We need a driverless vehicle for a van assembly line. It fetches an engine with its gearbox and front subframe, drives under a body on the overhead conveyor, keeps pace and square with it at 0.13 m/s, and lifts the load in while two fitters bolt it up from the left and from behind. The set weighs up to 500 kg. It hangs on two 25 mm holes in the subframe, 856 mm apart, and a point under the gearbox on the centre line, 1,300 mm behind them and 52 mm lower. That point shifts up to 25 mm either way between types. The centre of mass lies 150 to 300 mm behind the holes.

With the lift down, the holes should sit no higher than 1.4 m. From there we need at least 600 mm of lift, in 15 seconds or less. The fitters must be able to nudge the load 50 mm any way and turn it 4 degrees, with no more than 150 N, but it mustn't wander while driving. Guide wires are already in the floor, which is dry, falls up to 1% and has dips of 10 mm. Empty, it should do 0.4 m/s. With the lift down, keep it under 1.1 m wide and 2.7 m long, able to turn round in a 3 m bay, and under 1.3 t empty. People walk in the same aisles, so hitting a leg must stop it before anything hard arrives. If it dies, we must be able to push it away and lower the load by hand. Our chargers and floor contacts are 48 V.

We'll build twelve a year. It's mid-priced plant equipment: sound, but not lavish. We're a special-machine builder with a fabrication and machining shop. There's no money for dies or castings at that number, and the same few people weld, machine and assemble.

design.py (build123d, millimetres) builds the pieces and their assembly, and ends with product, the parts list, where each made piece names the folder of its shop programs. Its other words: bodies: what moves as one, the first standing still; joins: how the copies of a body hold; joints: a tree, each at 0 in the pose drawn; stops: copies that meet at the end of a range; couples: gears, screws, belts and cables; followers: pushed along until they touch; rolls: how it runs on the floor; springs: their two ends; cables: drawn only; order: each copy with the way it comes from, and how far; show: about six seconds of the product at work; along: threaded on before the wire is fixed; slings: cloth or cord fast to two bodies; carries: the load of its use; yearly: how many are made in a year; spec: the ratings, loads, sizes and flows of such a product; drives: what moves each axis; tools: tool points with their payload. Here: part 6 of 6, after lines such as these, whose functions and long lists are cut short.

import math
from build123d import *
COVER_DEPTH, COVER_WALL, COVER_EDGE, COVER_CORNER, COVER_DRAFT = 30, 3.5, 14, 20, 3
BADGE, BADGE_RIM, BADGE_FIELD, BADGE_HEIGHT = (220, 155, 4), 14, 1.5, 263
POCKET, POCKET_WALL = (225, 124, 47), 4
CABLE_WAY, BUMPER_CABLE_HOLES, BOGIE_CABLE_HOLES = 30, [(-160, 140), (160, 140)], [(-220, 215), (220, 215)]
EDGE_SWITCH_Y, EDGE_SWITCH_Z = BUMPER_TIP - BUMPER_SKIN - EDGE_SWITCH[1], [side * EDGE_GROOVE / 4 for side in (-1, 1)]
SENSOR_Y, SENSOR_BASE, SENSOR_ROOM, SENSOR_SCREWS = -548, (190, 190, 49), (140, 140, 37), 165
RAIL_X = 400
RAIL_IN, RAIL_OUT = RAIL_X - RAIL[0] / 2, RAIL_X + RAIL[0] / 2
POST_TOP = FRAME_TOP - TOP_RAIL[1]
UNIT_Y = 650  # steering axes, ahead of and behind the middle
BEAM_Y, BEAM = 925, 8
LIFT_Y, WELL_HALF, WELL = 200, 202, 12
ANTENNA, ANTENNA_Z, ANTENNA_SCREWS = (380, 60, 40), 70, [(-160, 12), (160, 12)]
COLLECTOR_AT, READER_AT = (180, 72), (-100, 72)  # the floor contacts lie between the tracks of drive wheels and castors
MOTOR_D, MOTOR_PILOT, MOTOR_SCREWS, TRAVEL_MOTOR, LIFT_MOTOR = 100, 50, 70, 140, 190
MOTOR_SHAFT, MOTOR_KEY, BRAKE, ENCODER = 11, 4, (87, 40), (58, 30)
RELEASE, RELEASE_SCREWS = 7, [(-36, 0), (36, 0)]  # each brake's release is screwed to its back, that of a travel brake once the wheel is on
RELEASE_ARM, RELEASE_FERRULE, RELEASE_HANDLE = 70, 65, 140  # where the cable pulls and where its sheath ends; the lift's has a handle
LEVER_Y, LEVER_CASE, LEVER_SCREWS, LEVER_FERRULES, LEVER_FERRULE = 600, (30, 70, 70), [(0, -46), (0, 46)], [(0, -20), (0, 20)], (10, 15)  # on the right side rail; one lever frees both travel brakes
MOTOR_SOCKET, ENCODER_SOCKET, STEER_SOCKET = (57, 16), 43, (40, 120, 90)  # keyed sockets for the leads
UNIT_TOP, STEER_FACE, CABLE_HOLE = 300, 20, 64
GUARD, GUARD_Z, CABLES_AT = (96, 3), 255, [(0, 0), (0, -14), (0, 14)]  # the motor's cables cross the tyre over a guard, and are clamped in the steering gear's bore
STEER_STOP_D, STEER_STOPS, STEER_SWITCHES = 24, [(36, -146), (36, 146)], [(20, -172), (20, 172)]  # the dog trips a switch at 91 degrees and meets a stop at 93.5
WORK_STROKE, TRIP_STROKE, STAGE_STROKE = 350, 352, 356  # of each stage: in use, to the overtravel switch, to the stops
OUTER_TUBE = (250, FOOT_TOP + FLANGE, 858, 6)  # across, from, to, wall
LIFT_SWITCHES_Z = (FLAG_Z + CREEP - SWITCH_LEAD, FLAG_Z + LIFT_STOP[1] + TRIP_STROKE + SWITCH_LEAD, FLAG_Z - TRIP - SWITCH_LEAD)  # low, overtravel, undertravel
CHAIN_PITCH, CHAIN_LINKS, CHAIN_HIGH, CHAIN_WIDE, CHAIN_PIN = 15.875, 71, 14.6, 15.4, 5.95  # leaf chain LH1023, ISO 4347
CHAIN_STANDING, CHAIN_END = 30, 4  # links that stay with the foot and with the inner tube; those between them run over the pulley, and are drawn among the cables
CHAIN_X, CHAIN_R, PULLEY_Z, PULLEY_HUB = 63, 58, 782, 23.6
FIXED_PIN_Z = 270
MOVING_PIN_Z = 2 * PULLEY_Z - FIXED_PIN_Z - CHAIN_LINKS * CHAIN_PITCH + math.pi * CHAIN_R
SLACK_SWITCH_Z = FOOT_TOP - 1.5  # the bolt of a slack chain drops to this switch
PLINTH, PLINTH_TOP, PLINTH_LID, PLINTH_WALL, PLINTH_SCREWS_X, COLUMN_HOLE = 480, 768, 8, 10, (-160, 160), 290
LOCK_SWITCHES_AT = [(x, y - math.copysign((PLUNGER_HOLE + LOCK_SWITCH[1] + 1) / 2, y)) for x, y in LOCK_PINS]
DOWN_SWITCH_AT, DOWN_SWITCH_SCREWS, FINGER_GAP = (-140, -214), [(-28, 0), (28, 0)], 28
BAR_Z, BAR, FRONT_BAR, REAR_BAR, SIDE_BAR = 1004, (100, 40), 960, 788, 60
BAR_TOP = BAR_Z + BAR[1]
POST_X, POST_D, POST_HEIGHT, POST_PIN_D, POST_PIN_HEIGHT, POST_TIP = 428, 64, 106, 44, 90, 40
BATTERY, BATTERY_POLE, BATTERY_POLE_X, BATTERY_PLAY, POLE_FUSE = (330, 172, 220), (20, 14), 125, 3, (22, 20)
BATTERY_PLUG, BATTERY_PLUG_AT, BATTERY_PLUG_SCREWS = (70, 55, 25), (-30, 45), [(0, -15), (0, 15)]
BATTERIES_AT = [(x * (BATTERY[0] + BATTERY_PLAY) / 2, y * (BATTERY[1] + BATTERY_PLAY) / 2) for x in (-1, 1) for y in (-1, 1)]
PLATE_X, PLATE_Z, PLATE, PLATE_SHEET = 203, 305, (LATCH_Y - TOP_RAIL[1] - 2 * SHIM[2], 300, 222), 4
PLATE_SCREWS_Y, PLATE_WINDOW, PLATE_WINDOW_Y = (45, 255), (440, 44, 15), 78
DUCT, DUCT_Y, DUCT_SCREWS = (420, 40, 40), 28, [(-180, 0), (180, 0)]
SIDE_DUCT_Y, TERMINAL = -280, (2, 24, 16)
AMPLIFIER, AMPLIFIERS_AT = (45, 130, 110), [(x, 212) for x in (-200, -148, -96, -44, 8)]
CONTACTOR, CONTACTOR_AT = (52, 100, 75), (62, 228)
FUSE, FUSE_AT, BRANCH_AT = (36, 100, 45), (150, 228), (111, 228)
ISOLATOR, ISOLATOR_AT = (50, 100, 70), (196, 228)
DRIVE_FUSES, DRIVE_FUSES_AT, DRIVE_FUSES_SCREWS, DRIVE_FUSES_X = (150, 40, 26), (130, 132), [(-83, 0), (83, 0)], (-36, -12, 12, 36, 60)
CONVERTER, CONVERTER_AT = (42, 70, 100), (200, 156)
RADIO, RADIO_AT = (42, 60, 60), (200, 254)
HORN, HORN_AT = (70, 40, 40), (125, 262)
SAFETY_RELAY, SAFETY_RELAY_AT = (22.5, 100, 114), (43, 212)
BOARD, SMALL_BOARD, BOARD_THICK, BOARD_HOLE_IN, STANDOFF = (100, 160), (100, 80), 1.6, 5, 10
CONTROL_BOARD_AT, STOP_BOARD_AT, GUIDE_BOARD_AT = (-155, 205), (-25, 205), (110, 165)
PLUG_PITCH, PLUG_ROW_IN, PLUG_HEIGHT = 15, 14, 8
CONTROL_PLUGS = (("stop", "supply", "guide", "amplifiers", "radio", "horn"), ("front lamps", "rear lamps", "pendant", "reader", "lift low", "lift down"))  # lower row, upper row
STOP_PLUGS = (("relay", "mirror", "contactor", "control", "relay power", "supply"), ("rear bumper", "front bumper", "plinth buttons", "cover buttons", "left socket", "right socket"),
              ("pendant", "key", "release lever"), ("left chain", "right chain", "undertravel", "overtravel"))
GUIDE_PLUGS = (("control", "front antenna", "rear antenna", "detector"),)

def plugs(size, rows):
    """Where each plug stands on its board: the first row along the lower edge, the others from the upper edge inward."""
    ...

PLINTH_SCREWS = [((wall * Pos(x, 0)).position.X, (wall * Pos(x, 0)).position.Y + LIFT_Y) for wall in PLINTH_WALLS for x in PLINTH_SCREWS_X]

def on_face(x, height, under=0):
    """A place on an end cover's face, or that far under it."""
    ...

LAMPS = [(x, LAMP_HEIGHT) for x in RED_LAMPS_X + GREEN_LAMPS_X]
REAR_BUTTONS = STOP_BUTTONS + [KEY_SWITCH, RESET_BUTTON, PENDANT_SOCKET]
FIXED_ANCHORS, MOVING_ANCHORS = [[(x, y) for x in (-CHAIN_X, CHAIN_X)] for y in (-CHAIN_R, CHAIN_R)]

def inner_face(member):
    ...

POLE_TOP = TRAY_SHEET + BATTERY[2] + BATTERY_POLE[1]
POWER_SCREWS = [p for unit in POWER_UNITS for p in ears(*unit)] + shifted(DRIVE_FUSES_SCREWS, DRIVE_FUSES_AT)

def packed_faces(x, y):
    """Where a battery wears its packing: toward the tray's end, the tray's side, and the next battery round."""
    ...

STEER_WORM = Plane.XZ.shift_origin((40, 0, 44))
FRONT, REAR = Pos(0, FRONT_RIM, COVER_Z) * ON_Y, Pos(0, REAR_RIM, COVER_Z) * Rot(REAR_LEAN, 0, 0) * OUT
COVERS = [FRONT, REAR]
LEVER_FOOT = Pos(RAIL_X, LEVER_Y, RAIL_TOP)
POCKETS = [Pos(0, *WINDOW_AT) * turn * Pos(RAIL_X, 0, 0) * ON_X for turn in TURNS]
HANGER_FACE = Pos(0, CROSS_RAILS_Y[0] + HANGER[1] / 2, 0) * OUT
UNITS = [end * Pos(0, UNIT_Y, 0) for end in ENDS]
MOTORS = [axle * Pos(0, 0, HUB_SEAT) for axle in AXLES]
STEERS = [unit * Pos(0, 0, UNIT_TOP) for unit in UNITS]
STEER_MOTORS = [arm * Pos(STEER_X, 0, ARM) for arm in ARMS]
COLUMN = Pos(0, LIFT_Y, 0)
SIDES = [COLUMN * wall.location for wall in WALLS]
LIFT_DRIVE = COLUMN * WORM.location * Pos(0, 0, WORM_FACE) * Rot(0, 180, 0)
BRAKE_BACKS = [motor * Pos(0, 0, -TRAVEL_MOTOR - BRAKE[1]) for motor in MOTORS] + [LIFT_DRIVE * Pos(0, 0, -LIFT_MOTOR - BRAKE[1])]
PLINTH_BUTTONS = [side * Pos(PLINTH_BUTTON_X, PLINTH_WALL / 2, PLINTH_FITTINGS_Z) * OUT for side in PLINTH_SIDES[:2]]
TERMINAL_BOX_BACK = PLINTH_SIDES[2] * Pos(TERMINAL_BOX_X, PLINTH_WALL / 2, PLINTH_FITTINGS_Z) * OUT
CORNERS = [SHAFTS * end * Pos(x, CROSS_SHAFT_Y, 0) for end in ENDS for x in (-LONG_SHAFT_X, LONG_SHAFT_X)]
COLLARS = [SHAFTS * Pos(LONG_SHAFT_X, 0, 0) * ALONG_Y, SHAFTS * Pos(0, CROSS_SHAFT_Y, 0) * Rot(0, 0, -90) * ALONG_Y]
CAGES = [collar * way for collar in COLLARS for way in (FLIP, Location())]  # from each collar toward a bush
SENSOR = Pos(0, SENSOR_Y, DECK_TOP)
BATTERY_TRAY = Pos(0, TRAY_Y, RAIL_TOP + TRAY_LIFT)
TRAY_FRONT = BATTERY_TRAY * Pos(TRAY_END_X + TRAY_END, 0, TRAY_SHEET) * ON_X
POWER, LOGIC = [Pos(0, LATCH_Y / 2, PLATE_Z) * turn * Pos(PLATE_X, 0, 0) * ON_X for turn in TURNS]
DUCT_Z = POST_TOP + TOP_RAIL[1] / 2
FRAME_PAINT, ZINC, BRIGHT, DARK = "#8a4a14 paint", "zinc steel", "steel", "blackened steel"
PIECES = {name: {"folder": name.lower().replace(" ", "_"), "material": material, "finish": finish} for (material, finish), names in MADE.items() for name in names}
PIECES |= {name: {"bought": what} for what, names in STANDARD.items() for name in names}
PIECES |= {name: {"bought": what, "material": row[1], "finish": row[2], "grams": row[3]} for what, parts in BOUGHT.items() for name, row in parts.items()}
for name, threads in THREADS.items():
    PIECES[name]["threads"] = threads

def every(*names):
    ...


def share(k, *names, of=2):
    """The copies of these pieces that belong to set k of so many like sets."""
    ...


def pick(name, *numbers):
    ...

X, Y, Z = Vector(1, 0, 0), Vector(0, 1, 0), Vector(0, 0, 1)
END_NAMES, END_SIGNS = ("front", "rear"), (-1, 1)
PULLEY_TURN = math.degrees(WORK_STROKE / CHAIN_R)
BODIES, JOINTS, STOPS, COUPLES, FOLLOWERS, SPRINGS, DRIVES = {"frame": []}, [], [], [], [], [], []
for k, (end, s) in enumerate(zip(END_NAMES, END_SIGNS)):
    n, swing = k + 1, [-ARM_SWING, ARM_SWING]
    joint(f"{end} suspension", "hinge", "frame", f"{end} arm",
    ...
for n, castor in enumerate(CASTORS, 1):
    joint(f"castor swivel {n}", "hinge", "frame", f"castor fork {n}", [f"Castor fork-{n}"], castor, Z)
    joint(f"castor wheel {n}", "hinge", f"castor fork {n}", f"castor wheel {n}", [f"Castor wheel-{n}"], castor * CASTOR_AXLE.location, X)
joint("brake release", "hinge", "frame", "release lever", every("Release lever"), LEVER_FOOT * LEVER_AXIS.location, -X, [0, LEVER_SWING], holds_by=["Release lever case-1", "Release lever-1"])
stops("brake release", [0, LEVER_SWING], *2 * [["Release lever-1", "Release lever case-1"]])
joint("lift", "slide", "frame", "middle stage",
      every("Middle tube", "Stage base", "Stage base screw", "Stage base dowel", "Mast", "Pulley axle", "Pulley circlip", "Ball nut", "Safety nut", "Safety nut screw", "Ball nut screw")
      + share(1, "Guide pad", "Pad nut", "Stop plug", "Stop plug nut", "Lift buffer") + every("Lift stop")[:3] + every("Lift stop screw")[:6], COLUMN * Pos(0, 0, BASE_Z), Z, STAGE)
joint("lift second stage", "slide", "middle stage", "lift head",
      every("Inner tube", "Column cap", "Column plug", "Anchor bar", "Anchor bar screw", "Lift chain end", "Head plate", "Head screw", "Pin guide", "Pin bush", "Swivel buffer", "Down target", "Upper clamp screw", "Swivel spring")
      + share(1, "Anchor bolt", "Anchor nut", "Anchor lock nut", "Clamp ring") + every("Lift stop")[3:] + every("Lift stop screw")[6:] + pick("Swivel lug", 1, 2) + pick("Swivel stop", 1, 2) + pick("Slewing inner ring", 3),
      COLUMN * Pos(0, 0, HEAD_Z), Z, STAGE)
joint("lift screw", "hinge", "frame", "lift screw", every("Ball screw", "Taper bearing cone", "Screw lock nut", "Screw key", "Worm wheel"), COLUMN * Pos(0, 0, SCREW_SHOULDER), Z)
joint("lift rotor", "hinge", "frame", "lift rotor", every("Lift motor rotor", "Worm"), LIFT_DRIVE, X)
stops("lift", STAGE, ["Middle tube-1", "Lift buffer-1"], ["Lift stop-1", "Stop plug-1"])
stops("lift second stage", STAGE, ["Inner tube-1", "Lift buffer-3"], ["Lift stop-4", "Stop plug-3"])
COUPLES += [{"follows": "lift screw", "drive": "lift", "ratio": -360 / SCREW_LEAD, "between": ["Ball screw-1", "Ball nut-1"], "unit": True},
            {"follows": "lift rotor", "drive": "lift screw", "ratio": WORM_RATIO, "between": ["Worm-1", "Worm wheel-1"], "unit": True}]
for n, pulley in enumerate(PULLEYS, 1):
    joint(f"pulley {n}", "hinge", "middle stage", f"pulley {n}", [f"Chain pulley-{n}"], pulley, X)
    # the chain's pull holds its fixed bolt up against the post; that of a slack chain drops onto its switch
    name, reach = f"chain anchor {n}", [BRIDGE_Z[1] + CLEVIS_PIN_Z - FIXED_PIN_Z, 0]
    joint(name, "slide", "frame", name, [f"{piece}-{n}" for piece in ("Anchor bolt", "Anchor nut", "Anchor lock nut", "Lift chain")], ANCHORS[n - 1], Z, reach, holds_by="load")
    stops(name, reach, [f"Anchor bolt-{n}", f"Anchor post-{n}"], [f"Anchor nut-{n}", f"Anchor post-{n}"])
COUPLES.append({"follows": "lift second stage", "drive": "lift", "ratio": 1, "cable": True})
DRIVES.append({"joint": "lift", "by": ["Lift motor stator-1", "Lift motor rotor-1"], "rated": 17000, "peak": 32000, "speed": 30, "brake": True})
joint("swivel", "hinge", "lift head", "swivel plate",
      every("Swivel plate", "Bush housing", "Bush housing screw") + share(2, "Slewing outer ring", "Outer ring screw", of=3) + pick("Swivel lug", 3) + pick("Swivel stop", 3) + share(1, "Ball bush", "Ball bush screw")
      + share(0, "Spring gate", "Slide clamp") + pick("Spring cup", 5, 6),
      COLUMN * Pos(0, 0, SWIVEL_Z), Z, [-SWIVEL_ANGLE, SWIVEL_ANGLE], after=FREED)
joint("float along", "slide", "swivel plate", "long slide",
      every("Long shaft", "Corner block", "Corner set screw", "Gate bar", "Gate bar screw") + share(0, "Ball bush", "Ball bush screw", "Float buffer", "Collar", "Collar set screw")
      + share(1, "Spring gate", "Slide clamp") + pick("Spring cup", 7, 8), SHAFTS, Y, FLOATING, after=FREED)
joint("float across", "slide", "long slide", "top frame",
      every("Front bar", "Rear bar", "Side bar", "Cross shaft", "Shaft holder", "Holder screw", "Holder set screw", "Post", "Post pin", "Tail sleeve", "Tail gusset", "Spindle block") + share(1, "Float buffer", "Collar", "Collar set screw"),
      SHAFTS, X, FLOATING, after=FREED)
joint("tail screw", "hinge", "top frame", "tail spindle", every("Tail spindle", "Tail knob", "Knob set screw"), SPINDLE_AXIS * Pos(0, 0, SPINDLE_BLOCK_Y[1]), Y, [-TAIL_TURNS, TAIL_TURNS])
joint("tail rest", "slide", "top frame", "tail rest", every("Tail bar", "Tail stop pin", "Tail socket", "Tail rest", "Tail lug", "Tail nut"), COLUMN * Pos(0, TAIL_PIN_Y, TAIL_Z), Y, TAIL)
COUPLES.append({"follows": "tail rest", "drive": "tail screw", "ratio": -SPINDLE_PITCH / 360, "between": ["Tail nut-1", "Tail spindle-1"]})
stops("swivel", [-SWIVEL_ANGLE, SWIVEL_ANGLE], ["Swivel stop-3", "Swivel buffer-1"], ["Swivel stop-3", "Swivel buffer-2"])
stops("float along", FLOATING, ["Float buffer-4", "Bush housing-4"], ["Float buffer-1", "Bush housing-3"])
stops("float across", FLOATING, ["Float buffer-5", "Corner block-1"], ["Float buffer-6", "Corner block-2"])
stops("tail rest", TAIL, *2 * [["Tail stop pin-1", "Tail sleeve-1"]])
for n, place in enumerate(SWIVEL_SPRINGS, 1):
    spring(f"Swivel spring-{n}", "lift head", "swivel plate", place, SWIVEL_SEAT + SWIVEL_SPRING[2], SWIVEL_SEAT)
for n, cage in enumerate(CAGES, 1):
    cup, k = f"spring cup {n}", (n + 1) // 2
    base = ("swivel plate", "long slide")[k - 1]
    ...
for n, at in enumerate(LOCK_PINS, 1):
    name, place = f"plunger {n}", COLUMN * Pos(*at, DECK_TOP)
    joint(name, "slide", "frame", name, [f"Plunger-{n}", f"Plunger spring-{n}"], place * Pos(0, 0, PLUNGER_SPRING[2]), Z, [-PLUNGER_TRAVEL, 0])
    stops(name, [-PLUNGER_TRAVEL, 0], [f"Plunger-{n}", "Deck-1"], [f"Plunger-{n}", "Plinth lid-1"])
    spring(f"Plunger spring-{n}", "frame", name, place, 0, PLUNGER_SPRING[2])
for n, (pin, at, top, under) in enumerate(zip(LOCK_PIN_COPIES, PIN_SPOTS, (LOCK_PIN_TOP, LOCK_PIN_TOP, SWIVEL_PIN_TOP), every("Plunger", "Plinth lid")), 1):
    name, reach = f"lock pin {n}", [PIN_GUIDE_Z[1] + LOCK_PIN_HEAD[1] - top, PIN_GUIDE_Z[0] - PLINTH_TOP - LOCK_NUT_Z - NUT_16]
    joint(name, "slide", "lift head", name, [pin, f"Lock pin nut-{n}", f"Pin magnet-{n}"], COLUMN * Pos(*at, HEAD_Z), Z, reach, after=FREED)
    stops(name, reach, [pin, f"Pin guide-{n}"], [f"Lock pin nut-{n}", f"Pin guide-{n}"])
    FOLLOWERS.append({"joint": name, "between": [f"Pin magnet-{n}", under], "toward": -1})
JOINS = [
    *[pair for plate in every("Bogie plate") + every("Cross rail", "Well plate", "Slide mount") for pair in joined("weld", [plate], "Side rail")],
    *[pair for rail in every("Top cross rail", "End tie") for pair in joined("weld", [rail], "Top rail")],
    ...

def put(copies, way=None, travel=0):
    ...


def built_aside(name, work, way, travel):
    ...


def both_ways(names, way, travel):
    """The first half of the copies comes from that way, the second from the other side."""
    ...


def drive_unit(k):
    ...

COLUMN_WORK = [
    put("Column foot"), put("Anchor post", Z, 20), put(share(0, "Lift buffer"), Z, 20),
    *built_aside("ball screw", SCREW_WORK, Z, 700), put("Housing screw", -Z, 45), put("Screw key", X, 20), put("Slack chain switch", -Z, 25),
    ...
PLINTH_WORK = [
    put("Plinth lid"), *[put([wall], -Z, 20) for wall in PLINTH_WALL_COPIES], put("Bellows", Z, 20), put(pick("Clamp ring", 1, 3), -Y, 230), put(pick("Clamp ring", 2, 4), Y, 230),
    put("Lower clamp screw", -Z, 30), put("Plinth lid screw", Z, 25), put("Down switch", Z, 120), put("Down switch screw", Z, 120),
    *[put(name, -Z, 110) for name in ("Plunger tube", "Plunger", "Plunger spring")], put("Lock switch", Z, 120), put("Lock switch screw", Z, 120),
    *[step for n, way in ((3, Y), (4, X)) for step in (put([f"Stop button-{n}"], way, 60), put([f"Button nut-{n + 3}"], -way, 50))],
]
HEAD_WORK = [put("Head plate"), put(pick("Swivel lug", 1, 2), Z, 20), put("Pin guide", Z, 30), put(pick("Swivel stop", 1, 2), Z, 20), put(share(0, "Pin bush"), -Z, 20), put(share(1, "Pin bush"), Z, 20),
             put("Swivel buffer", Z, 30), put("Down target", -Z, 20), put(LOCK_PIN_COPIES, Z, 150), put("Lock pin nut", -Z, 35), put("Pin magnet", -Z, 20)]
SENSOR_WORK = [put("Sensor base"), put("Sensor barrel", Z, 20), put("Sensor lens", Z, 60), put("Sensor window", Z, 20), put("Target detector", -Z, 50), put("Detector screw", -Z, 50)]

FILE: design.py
DECK_WORK = [put("Deck"), *built_aside("plinth", PLINTH_WORK, Z, 20), put(every("Underdeck screw")[:len(PLINTH_SCREWS)], -Z, 20)]
HATCH_WORK = [put("Front hatch"), *built_aside("sensor", SENSOR_WORK, Z, 20), put(every("Underdeck screw")[len(PLINTH_SCREWS):], -Z, 20)]
PACKED = [[put(share(k, "Battery", of=4)), *[put([packing], face.z_dir, 10) for packing, face in zip(share(k, "Battery packing", of=4), packed_faces(*at))]] for k, at in enumerate(BATTERIES_AT)]
TRAY_WORK = [put("Battery tray"), put("Tray end", Z, 90), *both_ways(["Slide rail", "Slide runner"], -Y, 20), *both_ways(["Tray screw"], Y, 20), put("Tray handle", X, 20), put("Handle screw", -X, 20),
             put(every("Battery socket", "Battery plug"), X, 90), put("Battery socket screw", X, 90), *[step for n, work in enumerate(PACKED, 1) for step in built_aside(f"battery {n}", work, Z, 240)],
             *built_aside("straps", [put("Battery strap"), put("Strap pad", -Z, 160)], Z, 230), *both_ways(["Strap screw"], X, 20), put(every("Pole fuse", "Pole cover"), Z, 25)]
UNIT_SCREWS = every("Unit screw")
POWER_WORK = [put("Power plate"), {"put": ["Edge trim-1"], "in_place": "wound"}, put(every("Servo amplifier", "Contactor", "Branch fuses", "Main fuse", "Isolator", "Drive fuses") + ["Cable duct-1"], X, 230), put(UNIT_SCREWS[:len(POWER_SCREWS)] + share(0, "Duct screw"), X, 230)]
LOGIC_WORK = [put("Logic plate"), {"put": ["Edge trim-2"], "in_place": "wound"}, put(every("Converter", "Radio", "Horn", "Safety relay", "Standoff") + ["Cable duct-2"], -X, 230), put(UNIT_SCREWS[len(POWER_SCREWS):] + share(1, "Duct screw"), -X, 230),
              put(every("Control board", "Stop board", "Guide board"), -X, 220), put("Board screw", -X, 220)]
TOP_FRAME_WORK = [put("Rear bar"), put("Side bar", -Y, 20), put("Front bar", -Y, 20), put("Tail sleeve", Y, 20), *both_ways(["Tail gusset"], Z, 20), put("Spindle block", Z, 20)]
TAIL_WORK = [put("Tail bar"), put("Tail socket", Y, 20), put("Tail lug", Z, 20), put("Tail nut", -Y, 40), put("Tail rest", Z, 40)]
COVER_WAYS = [cover.z_axis.direction for cover in COVERS]
FACE_WAYS = [(cover * on_face(0, BADGE_HEIGHT)).z_axis.direction for cover in COVERS]


def caged(n):
    """A float spring goes in squeezed between its two cups, and the shaft through all three."""
    way = CAGES[n - 1].z_axis.direction
    return built_aside(f"cage {n}", [put([f"Spring cup-{n}"]), put([f"Float spring-{n}"], way, 20), put([f"Spring cup-{n + 4}"], way, 20)], Z, 80)


def end_pieces(k):
    end, out = END_NAMES[k], END_SIGNS[k] * Y
    bumper = [put(share(k, "Bumper foam")), {"put": share(k, "Bumper switch"), "in_place": "wound"}, put(share(k, "Bumper cover"), Z, 150), put(share(k, "Bumper underside"), -Z, 20),
              put(share(k, "Bumper flap"), Z, 20)]
    cover = [put(end.capitalize() + " cover"), put(share(k, "Red lamp", "Green lamp"), COVER_WAYS[k], 30), put(share(k, "Badge"), FACE_WAYS[k], 20)]
    if end == "rear":
        cover += [put(share(0, "Stop button") + every("Key switch", "Reset button", "Pendant socket"), FACE_WAYS[k], 60), put(every("Button nut")[:len(REAR_BUTTONS)], -FACE_WAYS[k], 60)]
    return [*built_aside(f"{end} bumper", bumper, out, 200), *built_aside(f"{end} cover", cover, COVER_WAYS[k], 60),
            *[put(share(n, name, of=4), way, 25) for name in ("Cover washer", "Cover screw") for n, way in enumerate((COVER_WAYS[k], FACE_WAYS[k]), 2 * k)]]


def side_pieces(k, panel, out):
    return [put(share(k, "Side pocket"), out, 60), put(share(k, "Pocket screw"), out, 60), put(share(k, "Charging socket"), out, 60), put(share(k, "Socket screw"), out, 60),
            {"group": panel.lower(), "steps": [put(panel), put(share(k, "Panel lug"), -out, 30)]}, {"put": ["@" + panel.lower()], "path": [9 * Z, 90 * out]}, put(share(k, "Latch"), out, 25)]


ORDER = [
    put("Side rail"), put("Cross rail", Z, 90), put("Well plate", Z, 210), put("Ledge", -Z, 60), put(every("Bogie plate", "Pocket bracket", "Hanger"), -Z, 220), put("Bumper beam", -Z, 30), put("Bumper angle", -Z, 160), put("Hinge lug", Z, 100),
    put("Slide mount", Z, 20), put("Panel peg", Z, 20), put(every("Front post", "Side post"), Z, 100), put("Rear post", Y, 60), put("Top rail", Z, 20), put(every("Top cross rail", "End tie"), Z, 60),
    *[put(share(k, "Low cover boss", "High cover boss"), COVER_WAYS[k], 30) for k in (0, 1)], *both_ways(["Latch boss"], X, 20),
    *both_ways(["Bumper carrier"], -Y, 20), *both_ways(["Carrier nut"], -Y, 90), *both_ways(["Carrier screw"], Y, 20), *both_ways(["Guide antenna"], Y, 20), *both_ways(["Antenna screw"], Y, 25),
    put(share(0, "Grommet"), Z, 20), put(share(2, "Grommet", of=4), Y, 20), put(share(3, "Grommet", of=4), -Y, 20), *both_ways(["Bumper board"], -Y, 40),
    put(every("Charging collector", "Marker reader"), Y, 20), put("Hanger screw", Y, 20), put(every("Castor plate", "Castor fork", "Castor wheel"), -Z, 170), put("Castor screw", -Z, 25),
    *built_aside("battery tray", TRAY_WORK, X, 880), *both_ways(["Slide screw"], -Y, 120),
    *drive_unit(0), *drive_unit(1), put("Foot dowel", Z, 30), *built_aside("column", COLUMN_WORK, Z, 650), put("Foot bolt", Z, 60),
    *built_aside("power plate", POWER_WORK, X, 250), *built_aside("logic plate", LOGIC_WORK, -X, 250), put(pick("Plate shim", 1, 3), X, 60), put(pick("Plate shim", 2, 4), -X, 60),
    *[{"put": share(n, "Plate screw", of=4), "path": [20 * along, 60 * out]} for n, (along, out) in enumerate(((Y, X), (-Y, -X), (-Y, X), (Y, -X)))],
    *both_ways(["Side duct"], -X, 20), *both_ways(["Side duct screw"], -X, 45), put("Front duct", -Z, 20), put("Front duct screw", -Z, 45),
    put(every("Release lever case", "Release lever"), X, 60), put("Release lever screw", Z, 80), put("Bar clip", X, 60), put("Bar clip screw", Z, 35), put("Lift safety bar", Z, 30),
    *built_aside("deck", DECK_WORK, Z, 250), *built_aside("front hatch", HATCH_WORK, Z, 20), put("Rear hatch", Z, 20), put("Deck screw", Z, 20), put("Mat", Z, 400), *both_ways(["Edge strip"], X, 20),
    put("Terminal box", -Y, 20), put("Terminal box screw", -Y, 50), *built_aside("head plate", HEAD_WORK, Z, 170), put("Upper clamp screw", Z, 25),
    put(share(2, "Slewing inner ring", "Slewing outer ring", of=3), Z, 60), put("Head screw", Z, 60),
    *built_aside("swivel plate", [put("Swivel plate"), put(["Swivel lug-3", "Swivel stop-3"], -Z, 20), put(["Spring gate-1"], Z, 20), put("Bush housing", Z, 20), put("Bush housing screw", -Z, 40),
                                  put(pick("Ball bush", 5, 7), -Y, 80), put(pick("Ball bush", 6, 8), Y, 80), put(share(1, "Ball bush screw"), Z, 20)], Z, 150),
    put(share(2, "Outer ring screw", of=3), Z, 50), put("Swivel spring", X, 80),
    put(["Collar-1"], Z, 80), *caged(1), *caged(2), put("Long shaft", -Y, 470), put(["Collar set screw-1"], COLLARS[0].y_axis.direction * -1, 20), put(["Slide clamp-1"], X, 40),
    *[step for n, corner in enumerate(CORNERS, 1) for step in built_aside(f"corner {n}", [
        put([f"Corner block-{n}"]), put([f"Ball bush-{n}"], X, 100), put([f"Ball bush screw-{n}"], Z, 20), put([f"Float buffer-{n}"], -corner.y_axis.direction, 20)], corner.y_axis.direction, 40)],
    put("Corner set screw", Z, 30), *built_aside("gate bar", [put("Gate bar"), put(["Spring gate-2"], Z, 20)], Y, 80), put("Gate bar screw", -Z, 25),
    put(["Collar-2"], Z, 80), *caged(3), *caged(4), put("Cross shaft", X, 530), put(["Collar set screw-2"], COLLARS[1].y_axis.direction * -1, 20), put(["Slide clamp-2"], Y, 40),
    *[put(pick(name, *numbers), way, 70) for name, first in (("Float buffer", 5), ("Shaft holder", 1)) for numbers, way in (((first, first + 2), X), ((first + 1, first + 3), -X))],
    *built_aside("top frame", TOP_FRAME_WORK, Z, 60), put("Holder screw", Z, 70), *both_ways(["Holder set screw"], -Y, 25), put("Post", Z, 40), put("Post pin", Z, 40),
    put("Tail spindle", Y, 90), put("Tail knob", -Y, 45), put("Knob set screw", Z, 40), *built_aside("tail rest", TAIL_WORK, Y, 150), put("Tail stop pin", -Z, 50),
    *end_pieces(0), *end_pieces(1), *side_pieces(0, "Right panel", X), *side_pieces(1, "Left panel", -X),
]

# ---------------------------------------------------------------- cables
def cable(d, finish, *way, bend=4.5):
    """Straight runs through the points of its way, joined by bends. After a body's name the cable is fast to that body, and the bend that leads there is wide and slack."""
    body, spots = "frame", []
    for item in way:
        if isinstance(item, str):
            body = item
        else:
            spots.append((body, Vector(item)))
    through = [[*spots[0], (spots[1][1] - spots[0][1]).normalized()]]
    for (before, a), (body, b), (_, c) in zip(spots, spots[1:], spots[2:]):
        u, v = (b - a).normalized(), (c - b).normalized()
        room = (b - through[-1][1]).length
        back = min(160 if body != before else bend * d * math.tan(math.radians(u.get_angle(v) / 2)), room, (c - b).length * (1 if c is spots[-1][1] else 0.5))
        through += [[before, b - u * back, u]] * (room - back > 0.5) + [[body, b + v * back, v]] * (back > 0.5)
    if (spots[-1][1] - through[-1][1]).length > 0.5:
        through.append([*spots[-1], (spots[-1][1] - spots[-2][1]).normalized()])
    return {"d": d, "finish": finish, "through": through}


def spot(place, x=0, y=0, z=0):
    return (place * Pos(x, y, z)).position


def jumper(d, finish, a, b, way):
    """A hoop between two terminals that face the same way."""
    rise = way * min((b - a).length / 2, 4.5 * d)
    return cable(d, finish, a, a + rise, b + rise, b)


def terminal(plate, size, at, aside=0):
    """The way from under a unit down to its plate's window."""
    start = spot(plate, at[0] - 3 + aside, at[1] - size[1] / 2 + TERMINAL[0], size[2] + TERMINAL[2] / 2)
    return [start, Vector(start.X, start.Y, PLATE_Z + PLATE_WINDOW_Y + aside)]


def stud(size, at, pole=0):
    return spot(POWER, at[0] - 3, at[1] - size[1] / 2 + TERMINAL[1] - 6 - 10 * pole, size[2] + TERMINAL[2])


def fuse_way(x):
    """The way from one of the drive fuses out and down to the plate's window."""
    start = spot(POWER, DRIVE_FUSES_AT[0] + x, DRIVE_FUSES_AT[1] - 12, DRIVE_FUSES[2])
    return [start, start + 40 * X, Vector(start.X + 40, start.Y, PLATE_Z + PLATE_WINDOW_Y)]


def board_ways(size, at, rows):
    """The way from each plug of a board down to the plate's window."""
    ways = {}
    for name, (x, y) in plugs(size, rows).items():
        start, upper = spot(LOGIC, at[0] + x, at[1] + y, STANDOFF + BOARD_THICK + PLUG_HEIGHT), y > 0
        turn = start - X * (30 + 16 * upper)
        ways[name] = [start, turn, Vector(turn.X, turn.Y, PLATE_Z + PLATE_WINDOW_Y + (-8 if upper else 8))]
    return ways


def behind(way, lane):
    """On through the window and up behind the plate; lanes lie side by side."""
    x = math.copysign(142 + 11 * (lane % 5), way[0].X)
    return way + [Vector(x, way[-1].Y, way[-1].Z), Vector(x, way[-1].Y, 574 + 12 * (lane // 5))]

def ahead(way, lane, far=False):
    """On to the front in the side duct, and if it goes far, past the drive unit in the front duct; the points run from there back to the plate."""
    way, side = behind(way, lane), math.copysign(1, way[0].X)
    x, z = side * (RAIL_IN - 13 - 10 * (lane % 3)), DUCT_Z + 11 * (lane // 3 - 1)
    run = [Vector(way[-1].X, -90, way[-1].Z), Vector(side * 295, -190, z), Vector(x, -250, z), Vector(x, -515, z)]
    x, z = side * (RAIL_X + 10 * (lane % 3 - 1)), POST_TOP - 12 - 11 * (lane // 3)
    run += [Vector(side * (RAIL_IN - 13), -545, z - 35), Vector(x, -600, z - 45), Vector(x, -660, z), Vector(x, -770, z), Vector(x, -820, z - 50)] if far else [Vector(side * 295, -560, run[-1].Z)]
    return (way + run)[::-1]


def astern(way, lane, leaves):
    way = behind(way, lane)
    return (way + [Vector(way[-1].X, leaves, way[-1].Z)])[::-1]


def in_duct(d, a, b, finish=None):
    """Between two places on one plate, along its duct."""
    floor, lead = math.copysign(PLATE_X + 18, a[0].X), math.copysign(40, b[-1].Y - a[-1].Y)
    a, b = [[*way[:-1], Vector(way[-1].X, way[-1].Y, PLATE_Z + DUCT_Y + 45), Vector(floor * 1.2, way[-1].Y + side * lead / 2, PLATE_Z + DUCT_Y), Vector(floor, way[-1].Y + side * lead, PLATE_Z + DUCT_Y)]
            for way, side in ((a, 1), (b, -1))]
    return cable(d, finish or SIGNAL, *a, *b[::-1])


def across(d, finish, power, logic, lane):
    """From the power plate to the logic plate, in front of the column."""
    a, b = behind(power, lane), behind(logic, lane)
    return cable(d, finish, *a, Vector(a[-1].X, -10, a[-1].Z), Vector(b[-1].X, -10, b[-1].Z), *b[::-1])


# Rails
#   48 V: four 12 V blocks, 100 Ah -> pole fuse 125 A -> battery connector 175 A -> isolator 150 A, first pole -> distribution block with fuse 100 A -> contactor 150 A -> plus bar of the drive fuses,
#     48 A rated and 106 A peak in all; cores of 16 mm2. The minus pole goes to the block and on to the minus bar; neither pole lies on the frame.
#   48 V charge, 30 A, 2 x 6 mm2: floor collector and the two side sockets, all rated 80 A -> isolator, second pole -> blocking diode, which keeps them dead, and branch fuse 40 A -> distribution block.
#     With the isolator off, neither battery nor charger feeds anything.
#   24 V, 10 A: converter, fed ahead of the contactor through the branch fuse 10 A and 2 x 1.5 mm2 -> stop board and control board. The control board makes 5 V and feeds guide board, radio, reader, lamps and horn.
# Motors, each with its own fuse, feed and amplifier (25 A, 50 A peak), which also reads its encoder and switches its 24 V brake; a feed has the cores of its motor's cable
#   travel, 2: 10 A, 25 A peak, fuse 20 A; orange cable 2 x 4 + 2 x 0.75 mm2 with the brake's cores; encoder cable; both rise through the steering axis, as does the Bowden cable of the brake's release.
#   steering, 2: 4 A, 8 A peak, fuse 10 A; orange cable 2 x 1.5 mm2; encoder cable; two limit switches to the amplifier's inputs.
#   lift: 20 A, 40 A peak, fuse 35 A; orange cable 2 x 6 + 2 x 0.75 mm2 with the brake's cores; encoder cable.
# Control board: serial bus to the amplifiers, radio, marker reader, pendant, both positions of the key, low and down switches of the lift, both lock switches in series, lamps, horn.
#   It stops the lift if the lock switches' signal breaks within the lowest 100 mm of the head's travel: a pin is then riding up, or is being pushed down.
# Guide board: both antennas and the target detector.
# Stop board: every cable has a plug of its own, and the board links them in series. Two loops end at the safety relay. Each runs through one contact of the two buttons on the rear cover,
#   of the two in the plinth and of the pendant's, one strip of the front bumper, one of the rear bumper, and the board's watchdog relay. That relay holds only while the key is on,
#   no charger is in either socket, the brakes' release lever is up, the lift is between its undertravel and overtravel switches, both chains are taut and the controller sends pulses.
#   The safety relay feeds the contactor's coil, the brakes' 24 V and the amplifiers' enable inputs. It stays off until the reset button is pressed with the contactor's mirror contact closed.
#   A 33 V suppressor lets contactor and brakes drop within 30 ms: with 20 ms of the relay, 0.5 m/s end after 75 to 90 mm.
#   Under a leg the foam yields 3.7 N/mm at the nose; a strip breaks at 25 N, after 7 mm there, 11 at a corner and 4 at a return, so 101 of the foam's 109 mm are used at most.
# Key: at off, both relays are dead. Held in its sprung third position, it bridges the two bumpers and nothing else, and only in series with the two contacts of the pendant's enable button.
#   It then also feeds the amplifiers' creep inputs, which allow 0.05 m/s, and the controller obeys the pendant alone. Found there at power-up, or for over a minute, it ends the watchdog's pulses.
# Without power, and with the right panel off: the red lever, laid over, holds both travel brakes off, and the vehicle can be pushed; the lift is wound at the hexagon on its motor's tail
#   with under 2 N m, while the other hand holds its brake off. So it also comes off a tripped switch. There is no fan; the body is open below.
# A wheel that stands turned is wound straight at the hexagon on its steering motor, under the deck hatch: 75 turns for a right angle.
# The controller allows 0.5 m/s with the lift empty and down, 0.3 m/s laden, and 0.13 m/s, the conveyor's pace, on gentle ramps with the lift raised.
# The tail stands out over the rear bumper, so the vehicle runs front end first, and backs only at 0.05 m/s from the pendant. The tail rest is set before the engine is put on.
# Leads that run together, such as a plus and its minus, are drawn as one cable
PLUS, MINUS, MOTOR, SIGNAL = "red rubber", "black rubber", "orange rubber", "grey rubber"
CONTROL, SAFETY, GUIDE = board_ways(BOARD, CONTROL_BOARD_AT, CONTROL_PLUGS), board_ways(BOARD, STOP_BOARD_AT, STOP_PLUGS), board_ways(SMALL_BOARD, GUIDE_BOARD_AT, GUIDE_PLUGS)
POLES = [[spot(BATTERY_TRAY, x + side * BATTERY_POLE_X, y, POLE_TOP) for side in (-1, 1)] for x, y in BATTERIES_AT]
FRONT_STEERING, FRONT_TRAVEL, LIFT_AMPLIFIER, REAR_TRAVEL, REAR_STEERING = AMPLIFIERS_AT
PLUS_BAR, MINUS_BAR = [spot(POWER, DRIVE_FUSES_AT[0] - x, DRIVE_FUSES_AT[1] + y, DRIVE_FUSES[2]) for x, y in ((66, -10), (52, 8))]
SUPPLY = [stud(ISOLATOR, ISOLATOR_AT), stud(FUSE, FUSE_AT), stud(FUSE, BRANCH_AT), stud(CONTACTOR, CONTACTOR_AT)]
CABLES = [jumper(8, MINUS, a, b, Z) for a, b in ((POLES[3][0], POLES[1][1]), (POLES[1][0], POLES[0][0]), (POLES[0][1], POLES[2][0]))]
FUSED, LIVE, RETURN = POLES[3][1] + (POLE_FUSE[0] / 2, 0, POLE_FUSE[1] - 6), behind(terminal(POWER, ISOLATOR, ISOLATOR_AT), 3), behind(terminal(POWER, FUSE, FUSE_AT), 4)
for finish, pole, onward, side in ((PLUS, [FUSED], LIVE, 1), (MINUS, [POLES[2][1], POLES[2][1] + 45 * Z], RETURN, -1)):
    socket, plug = [spot(TRAY_FRONT, BATTERY_PLUG_AT[0] + k * BATTERY_PLUG[0], BATTERY_PLUG_AT[1] + 13 * side, BATTERY_PLUG[2] / 2) for k in (-0.5, 1.5)]
    down, up, x = socket - (60 - 12 * side) * Y, plug + (56 - 14 * side) * Y, RAIL_X - 10 - 6 * side
    CABLES += [cable(8, finish, *pole, Vector(x, pole[-1].Y, pole[-1].Z), Vector(x - 15, down.Y, down.Z + 110), down, socket),
               cable(8, finish, plug, up, Vector(up.X, up.Y, onward[-1].Z), Vector(onward[-1].X, up.Y, onward[-1].Z), *onward[::-1])]
LINKS = [(PLUS, a, b) for a, b in zip(SUPPLY, SUPPLY[1:])] + [(PLUS, stud(CONTACTOR, CONTACTOR_AT, 1), PLUS_BAR)]
LINKS += [(MINUS, stud(FUSE, FUSE_AT, 1), stud(FUSE, BRANCH_AT, 1)), (MINUS, stud(FUSE, BRANCH_AT, 1), MINUS_BAR)]
CABLES += [cable(8, finish, a, Vector(max(a.X, b.X) + 28, a.Y, a.Z), Vector(max(a.X, b.X) + 28, b.Y, b.Z), b) for finish, a, b in LINKS]
CABLES += [in_duct(d, fuse_way(x), terminal(POWER, AMPLIFIER, at, -13), MINUS) for d, x, at in zip((6, 7, 8, 7, 6), DRIVE_FUSES_X, AMPLIFIERS_AT)]
CABLES += [jumper(4, SIGNAL, terminal(POWER, AMPLIFIER, a, 6)[0], terminal(POWER, AMPLIFIER, b, 6)[0], -Z) for a, b in zip(AMPLIFIERS_AT, AMPLIFIERS_AT[1:])]
CABLES += [across(7, MINUS, terminal(POWER, FUSE, BRANCH_AT, 6), terminal(LOGIC, CONVERTER, CONVERTER_AT, -9), 10),
           across(5, SIGNAL, terminal(POWER, CONTACTOR, CONTACTOR_AT), SAFETY["contactor"], 11), across(5, SIGNAL, terminal(POWER, AMPLIFIER, FRONT_STEERING, 6), CONTROL["amplifiers"], 12),
           in_duct(5, terminal(POWER, CONTACTOR, CONTACTOR_AT, 8), terminal(POWER, AMPLIFIER, LIFT_AMPLIFIER, 6)),
           in_duct(5, terminal(LOGIC, CONVERTER, CONVERTER_AT), CONTROL["supply"]), in_duct(5, terminal(LOGIC, CONVERTER, CONVERTER_AT, 8), SAFETY["supply"]),
           in_duct(4, GUIDE["control"], CONTROL["guide"]), in_duct(4, SAFETY["control"], CONTROL["stop"]), across(4, SIGNAL, terminal(POWER, CONTACTOR, CONTACTOR_AT, -8), SAFETY["mirror"], 13),
           *[in_duct(5, terminal(LOGIC, SAFETY_RELAY, SAFETY_RELAY_AT, aside), SAFETY[name]) for name, aside in (("relay", 3), ("relay power", -3))]]
for name, size, at in (("radio", RADIO, RADIO_AT), ("horn", HORN, HORN_AT)):
    start = terminal(LOGIC, size, at)[0]
    CABLES.append(in_duct(4, [start, start - 20 * Z, Vector(-PLATE_X - 130, start.Y, start.Z - 20), Vector(-PLATE_X - 130, start.Y, PLATE_Z)], CONTROL[name]))

SIDE_SOCKETS, COLLECTOR_TOP, READER_TOP = [spot(pocket, z=POCKET_WALL) for pocket in POCKETS], spot(HANGER_FACE, COLLECTOR_AT[0], COLLECTOR_AT[1] + 25, 50), spot(HANGER_FACE, READER_AT[0], READER_AT[1] + 25, 35)
for socket, side in zip(SIDE_SOCKETS, (1, -1)):
    top, mouth = COLLECTOR_TOP + 30 * side * X, socket - 7 * Y
    CABLES.append(cable(12, MINUS, top, Vector(top.X, top.Y, 160), Vector(side * 340, -120, 160), Vector(side * 340, mouth.Y, mouth.Z), mouth))
CHARGE, SWITCHED, DIODE = terminal(POWER, ISOLATOR, ISOLATOR_AT, -12), stud(ISOLATOR, ISOLATOR_AT, 1) - 12 * Y, stud(FUSE, BRANCH_AT) + 9 * Y
CABLES.append(cable(7, MINUS, SWITCHED, SWITCHED + 45 * X, Vector(SWITCHED.X + 45, DIODE.Y, DIODE.Z), DIODE))
CABLES += [cable(12, MINUS, SIDE_SOCKETS[0] + 7 * Y, SIDE_SOCKETS[0] + 7 * Y - 60 * X, (345, 330, 200), (CHARGE[0].X, 370, 310), (CHARGE[0].X, CHARGE[0].Y, 350), CHARGE[0]),
           cable(5, SIGNAL, READER_TOP, READER_TOP + 85 * Z, (-345, -140, 165), (-345, 120, 165), (-310, 370, 230), (-310, 370, 340), *CONTROL["reader"][::-1]),
           cable(10, MOTOR, spot(LIFT_DRIVE, 0, MOTOR_SOCKET[0], MOTOR_SOCKET[1] - LIFT_MOTOR), spot(LIFT_DRIVE, 0, 130, MOTOR_SOCKET[1] - LIFT_MOTOR), *terminal(POWER, AMPLIFIER, LIFT_AMPLIFIER, -9)[::-1]),
           cable(6, SIGNAL, *[spot(LIFT_DRIVE, 0, y, -LIFT_MOTOR - BRAKE[1] - ENCODER[1] / 2) for y in (ENCODER_SOCKET, 130)], *terminal(POWER, AMPLIFIER, LIFT_AMPLIFIER)[::-1])]
for z, plug in zip(LIFT_SWITCHES_Z, (CONTROL["lift low"], SAFETY["overtravel"], SAFETY["undertravel"])):
    tail, way = spot(SIDES[2], 0, z, inner_face(OUTER_TUBE) + 45.5), behind(plug, 4)[:-1]
    CABLES.append(cable(4, SIGNAL, tail, tail + 18 * Y, Vector(-60, tail.Y + 18, z + math.copysign(25, way[-1].Z - z)), Vector(way[-1].X, tail.Y - 20, way[-1].Z + math.copysign(60, z - way[-1].Z)), *way[::-1]))
for at, name, ahead_of_box in zip(FIXED_ANCHORS, ("left chain", "right chain"), (40, 50)):
    tail, way = spot(COLUMN, *at, SLACK_SWITCH_Z - 45), SAFETY[name]
    low = tail + (0, -ahead_of_box, -25)
    CABLES.append(cable(4, SIGNAL, tail, tail - 25 * Z, low, (-300, low.Y, low.Z), (-300, way[-1].Y, 230), (-300, way[-1].Y, 340), *way[::-1]))
RIGHT_PILOT, LEFT_PILOT = [socket + 10 * Z for socket in SIDE_SOCKETS]
LEVER_CONTACT = spot(LEVER_FOOT, -LEVER_CASE[0] / 2, -25, 60)
CABLES += [cable(4, SIGNAL, LEFT_PILOT, LEFT_PILOT + 70 * X, (-320, 250, 230), (-320, 250, 340), *SAFETY["left socket"][::-1]),
           across(4, SIGNAL, [RIGHT_PILOT, RIGHT_PILOT - 90 * X, Vector(RIGHT_PILOT.X - 90, RIGHT_PILOT.Y + 15, PLATE_Z + PLATE_WINDOW_Y - 10)], SAFETY["right socket"], 14),
           across(4, SIGNAL, [LEVER_CONTACT, LEVER_CONTACT - 25 * X, LEVER_CONTACT + (-25, -20, 130)], SAFETY["release lever"], 15)]
DOWN, BOX, EYE = spot(COLUMN, *DOWN_SWITCH_AT, PLINTH_TOP), spot(TERMINAL_BOX_BACK, z=3), spot(SENSOR, z=SENSOR_ROOM[2] - 20)
REAR_PLINTH_STOP, SIDE_PLINTH_STOP = [spot(button, z=-48) for button in PLINTH_BUTTONS]
CABLES += [cable(4, SIGNAL, DOWN, Vector(DOWN.X, DOWN.Y, BOX.Z + 5), BOX + 5 * Z),
           cable(5, SIGNAL, BOX - 4 * Z, (BOX.X, 20, BOX.Z - 4), (-160, 45, 680), (-160, 45, 600), *astern(CONTROL["lift down"], 7, 110)),
           cable(5, SIGNAL, SIDE_PLINTH_STOP, SIDE_PLINTH_STOP - 27 * X, REAR_PLINTH_STOP - 30 * Y, REAR_PLINTH_STOP),
           cable(5, SIGNAL, REAR_PLINTH_STOP, REAR_PLINTH_STOP - 30 * Y, (-110, REAR_PLINTH_STOP.Y - 30, 690), (-165, 350, 625), *astern(SAFETY["plinth buttons"], 7, 320)),
           cable(6, SIGNAL, EYE, EYE - 60 * Z, *ahead(GUIDE["detector"], 8))]
for at, side in zip(LOCK_SWITCHES_AT, (-1, 1)):
    tail, gland = spot(COLUMN, *at, PLINTH_TOP), BOX + 6 * side * X
    low = BOX.Z - 27 * (side > 0)  # the longer one passes under the stop button
    round_the_column = [(tail.X, BOX.Y + 45, low), (gland.X, BOX.Y + 45, BOX.Z)] if side > 0 else [(gland.X, tail.Y, BOX.Z)]
    CABLES.append(cable(4, SIGNAL, tail, (tail.X, tail.Y, low), *round_the_column, gland))

for k, (end, unit, cover, travel, steering) in enumerate(zip(END_NAMES, UNITS, COVERS, (FRONT_TRAVEL, REAR_TRAVEL), (FRONT_STEERING, REAR_STEERING))):
    def home(way, lane, far=False):
        return ahead(way, lane, far) if end == "front" else astern(way, lane, 480)

    s, arm, loop_z, under_gear, over_gear = END_SIGNS[k], f"{end} arm", 595, GUARD_Z + 15, UNIT_TOP + 40
    motor, encoder = spot(MOTORS[k], 0, MOTOR_SOCKET[0], MOTOR_SOCKET[1] - TRAVEL_MOTOR), spot(MOTORS[k], 0, ENCODER_SOCKET, -TRAVEL_MOTOR - BRAKE[1] - ENCODER[1] / 2)
    through = lambda at: [spot(unit, *at, under_gear), spot(unit, *at, over_gear), "frame", spot(unit, *at, loop_z)]
    CABLES += [cable(10, MOTOR, f"{end} drive unit", motor, Vector(motor.X, motor.Y, under_gear), *through(CABLES_AT[0]), *home(terminal(POWER, AMPLIFIER, travel, -9), 0)),
               cable(6, SIGNAL, f"{end} drive unit", encoder, encoder + 45 * Z, spot(unit, -70, CABLES_AT[1][1], under_gear), *through(CABLES_AT[1]), *home(terminal(POWER, AMPLIFIER, travel), 1))]
    release, ferrule = spot(BRAKE_BACKS[k], RELEASE_ARM, RELEASE_FERRULE, -RELEASE / 2), spot(LEVER_FOOT, *LEVER_FERRULES[k], LEVER_CASE[2] + LEVER_FERRULE[1])
    to_lever = ahead([ferrule, ferrule + 100 * Z], 6) if end == "front" else [Vector(ferrule.X, ferrule.Y, loop_z), ferrule]
    CABLES.append(cable(5, MINUS, f"{end} drive unit", release, Vector(release.X, release.Y, under_gear), *through(CABLES_AT[2]), *to_lever, bend=12))  # Bowden cable
    leads = [(7, MOTOR, spot(STEER_MOTORS[k], *STEER_SOCKET), -9), (6, SIGNAL, spot(STEER_MOTORS[k] * STEER_WORM.location, 0, ENCODER_SOCKET, -158 - ENCODER[1] / 2), 0)]
    leads += [(4, SIGNAL, spot(STEERS[k], *at, 92), aside) for at, aside in zip(STEER_SWITCHES, (9, 13))]
    for lane, (d, finish, start, aside) in enumerate(leads, 2):
        CABLES.append(cable(d, finish, arm, start, "frame", Vector(start.X, start.Y, loop_z + 10), *home(terminal(POWER, AMPLIFIER, steering, aside), lane)))
    rise = lambda dx, dy: [Vector(BOGIE_CABLE_HOLES[0][0] + dx, s * (UNIT_Y + BOGIE_CABLE_HOLES[0][1] + dy), z) for z in (165, 560)]
    antenna = Vector(-110, s * (BEAM_Y - BEAM - 20), ANTENNA_Z + ANTENNA[1] / 2)
    CABLES.append(cable(6, SIGNAL, antenna, antenna + 40 * Z, *rise(6, 0), *home(GUIDE[f"{end} antenna"], 0, True)))
    for lane, side in enumerate((1, -1), 1):
        lead = [Vector(BUMPER_CABLE_HOLES[0][0], s * y, BUMPER_CABLE_HOLES[0][1] - 3 * side) for y in (EDGE_SWITCH_Y, BEAM_Y - 35)]
        CABLES.append(cable(3, SIGNAL, *lead, *rise(-5, 4 * side), *home(SAFETY[f"{end} bumper"], lane, True)))
    tails = sorted((spot(cover, *at, COVER_DEPTH - 24) for at in LAMPS), key=lambda p: p.X)
    CABLES += [jumper(4, SIGNAL, a, b, -COVER_WAYS[k]) for a, b in zip(tails, tails[1:])]
    feed = tails[2] - 40 * COVER_WAYS[k]
    CABLES.append(cable(5, SIGNAL, tails[2], feed, Vector(feed.X, s * 860, 560), *home(CONTROL[f"{end} lamps"], 3, True)))
RIGHT_STOP, LEFT_STOP, KEY, RESET, PENDANT = [spot(REAR * on_face(*at, 48)) for at in REAR_BUTTONS]
CABLES += [jumper(5, SIGNAL, a, b, -FACE_WAYS[1]) for a, b in ((RIGHT_STOP, RESET), (RESET, LEFT_STOP))]
CABLES += [cable(6, SIGNAL, tail, tail - 60 * FACE_WAYS[1], *astern(plug, lane, 560)) for tail, plug, lane in (
    (LEFT_STOP, SAFETY["cover buttons"], 5), (PENDANT - 4 * X, CONTROL["pendant"], 6), (PENDANT + 4 * X, SAFETY["pendant"], 9), (KEY, SAFETY["key"], 8))]
for n, x in enumerate((-CHAIN_X, CHAIN_X), 1):  # the running links of the two leaf chains
    standing, end = spot(COLUMN, x, -CHAIN_R, FIXED_PIN_Z + CHAIN_STANDING * CHAIN_PITCH), spot(COLUMN, x, CHAIN_R, MOVING_PIN_Z + CHAIN_END * CHAIN_PITCH)
    wrap = [["middle stage", spot(COLUMN, x, -CHAIN_R * math.cos(a), PULLEY_Z + CHAIN_R * math.sin(a)), Y * math.sin(a) + Z * math.cos(a)] for a in map(math.radians, range(0, 181, 45))]
    CABLES.append({"d": CHAIN_HIGH - 0.6, "finish": DARK, "through": [[f"chain anchor {n}", standing, Z], *wrap, ["lift head", end, -Z]]})

product = {
    "name": "Engine-marriage guided vehicle",
    "yearly": 12,
    "pieces": PIECES,
    "bodies": BODIES,
    "joins": JOINS,
    "joints": JOINTS,
    "stops": STOPS,
    "couples": COUPLES,
    "followers": FOLLOWERS,
    "springs": SPRINGS,
    "slings": [["Bellows-1", "frame", "lift head"]],  # it unfolds with the lift, but is never taut and stops nothing
    "rolls": {"along": -Y, "wheels": [[f"{end} travel", f"Tyre-{n}"] for n, end in enumerate(END_NAMES, 1)] + [[f"castor wheel {n}", f"Castor wheel-{n}"] for n in (1, 2, 3, 4)]},
    "drives": DRIVES,
    "tools": [{"on": "Front bar-1", "at": [0, LIFT_Y, BAR_TOP + POST_HEIGHT + POST_PIN_HEIGHT], "payload_kg": 500}],
    "carries": [{"on": every("Post pin", "Tail rest"), "newtons": 4900}],
    "cables": CABLES,
    "order": ORDER,
    "show": [
        {"move": {"front steering": 60, "rear steering": -60}, "seconds": 0.6},
        {"move": {"front steering": 0, "rear steering": 0}, "seconds": 0.5},
        {"move": {"roll": 700}, "seconds": 1.2},
        {"move": {"roll": 900, "lift": WORK_STROKE, "pulley 1": PULLEY_TURN, "pulley 2": PULLEY_TURN}, "seconds": 1.6, "steady": True},
        {"move": {"float along": 40, "float across": -40, "swivel": 4}, "seconds": 0.6},
        {"move": {"float along": 0, "float across": 0, "swivel": 0}, "seconds": 0.5},
        {"move": {"lift": 0, "pulley 1": 0, "pulley 2": 0}, "seconds": 1.2},
    ],
    "spec": {"grams": 1_000_000, "volts": 48, "ip": 20, "size": [None, FRONT_BAR, None]},
}
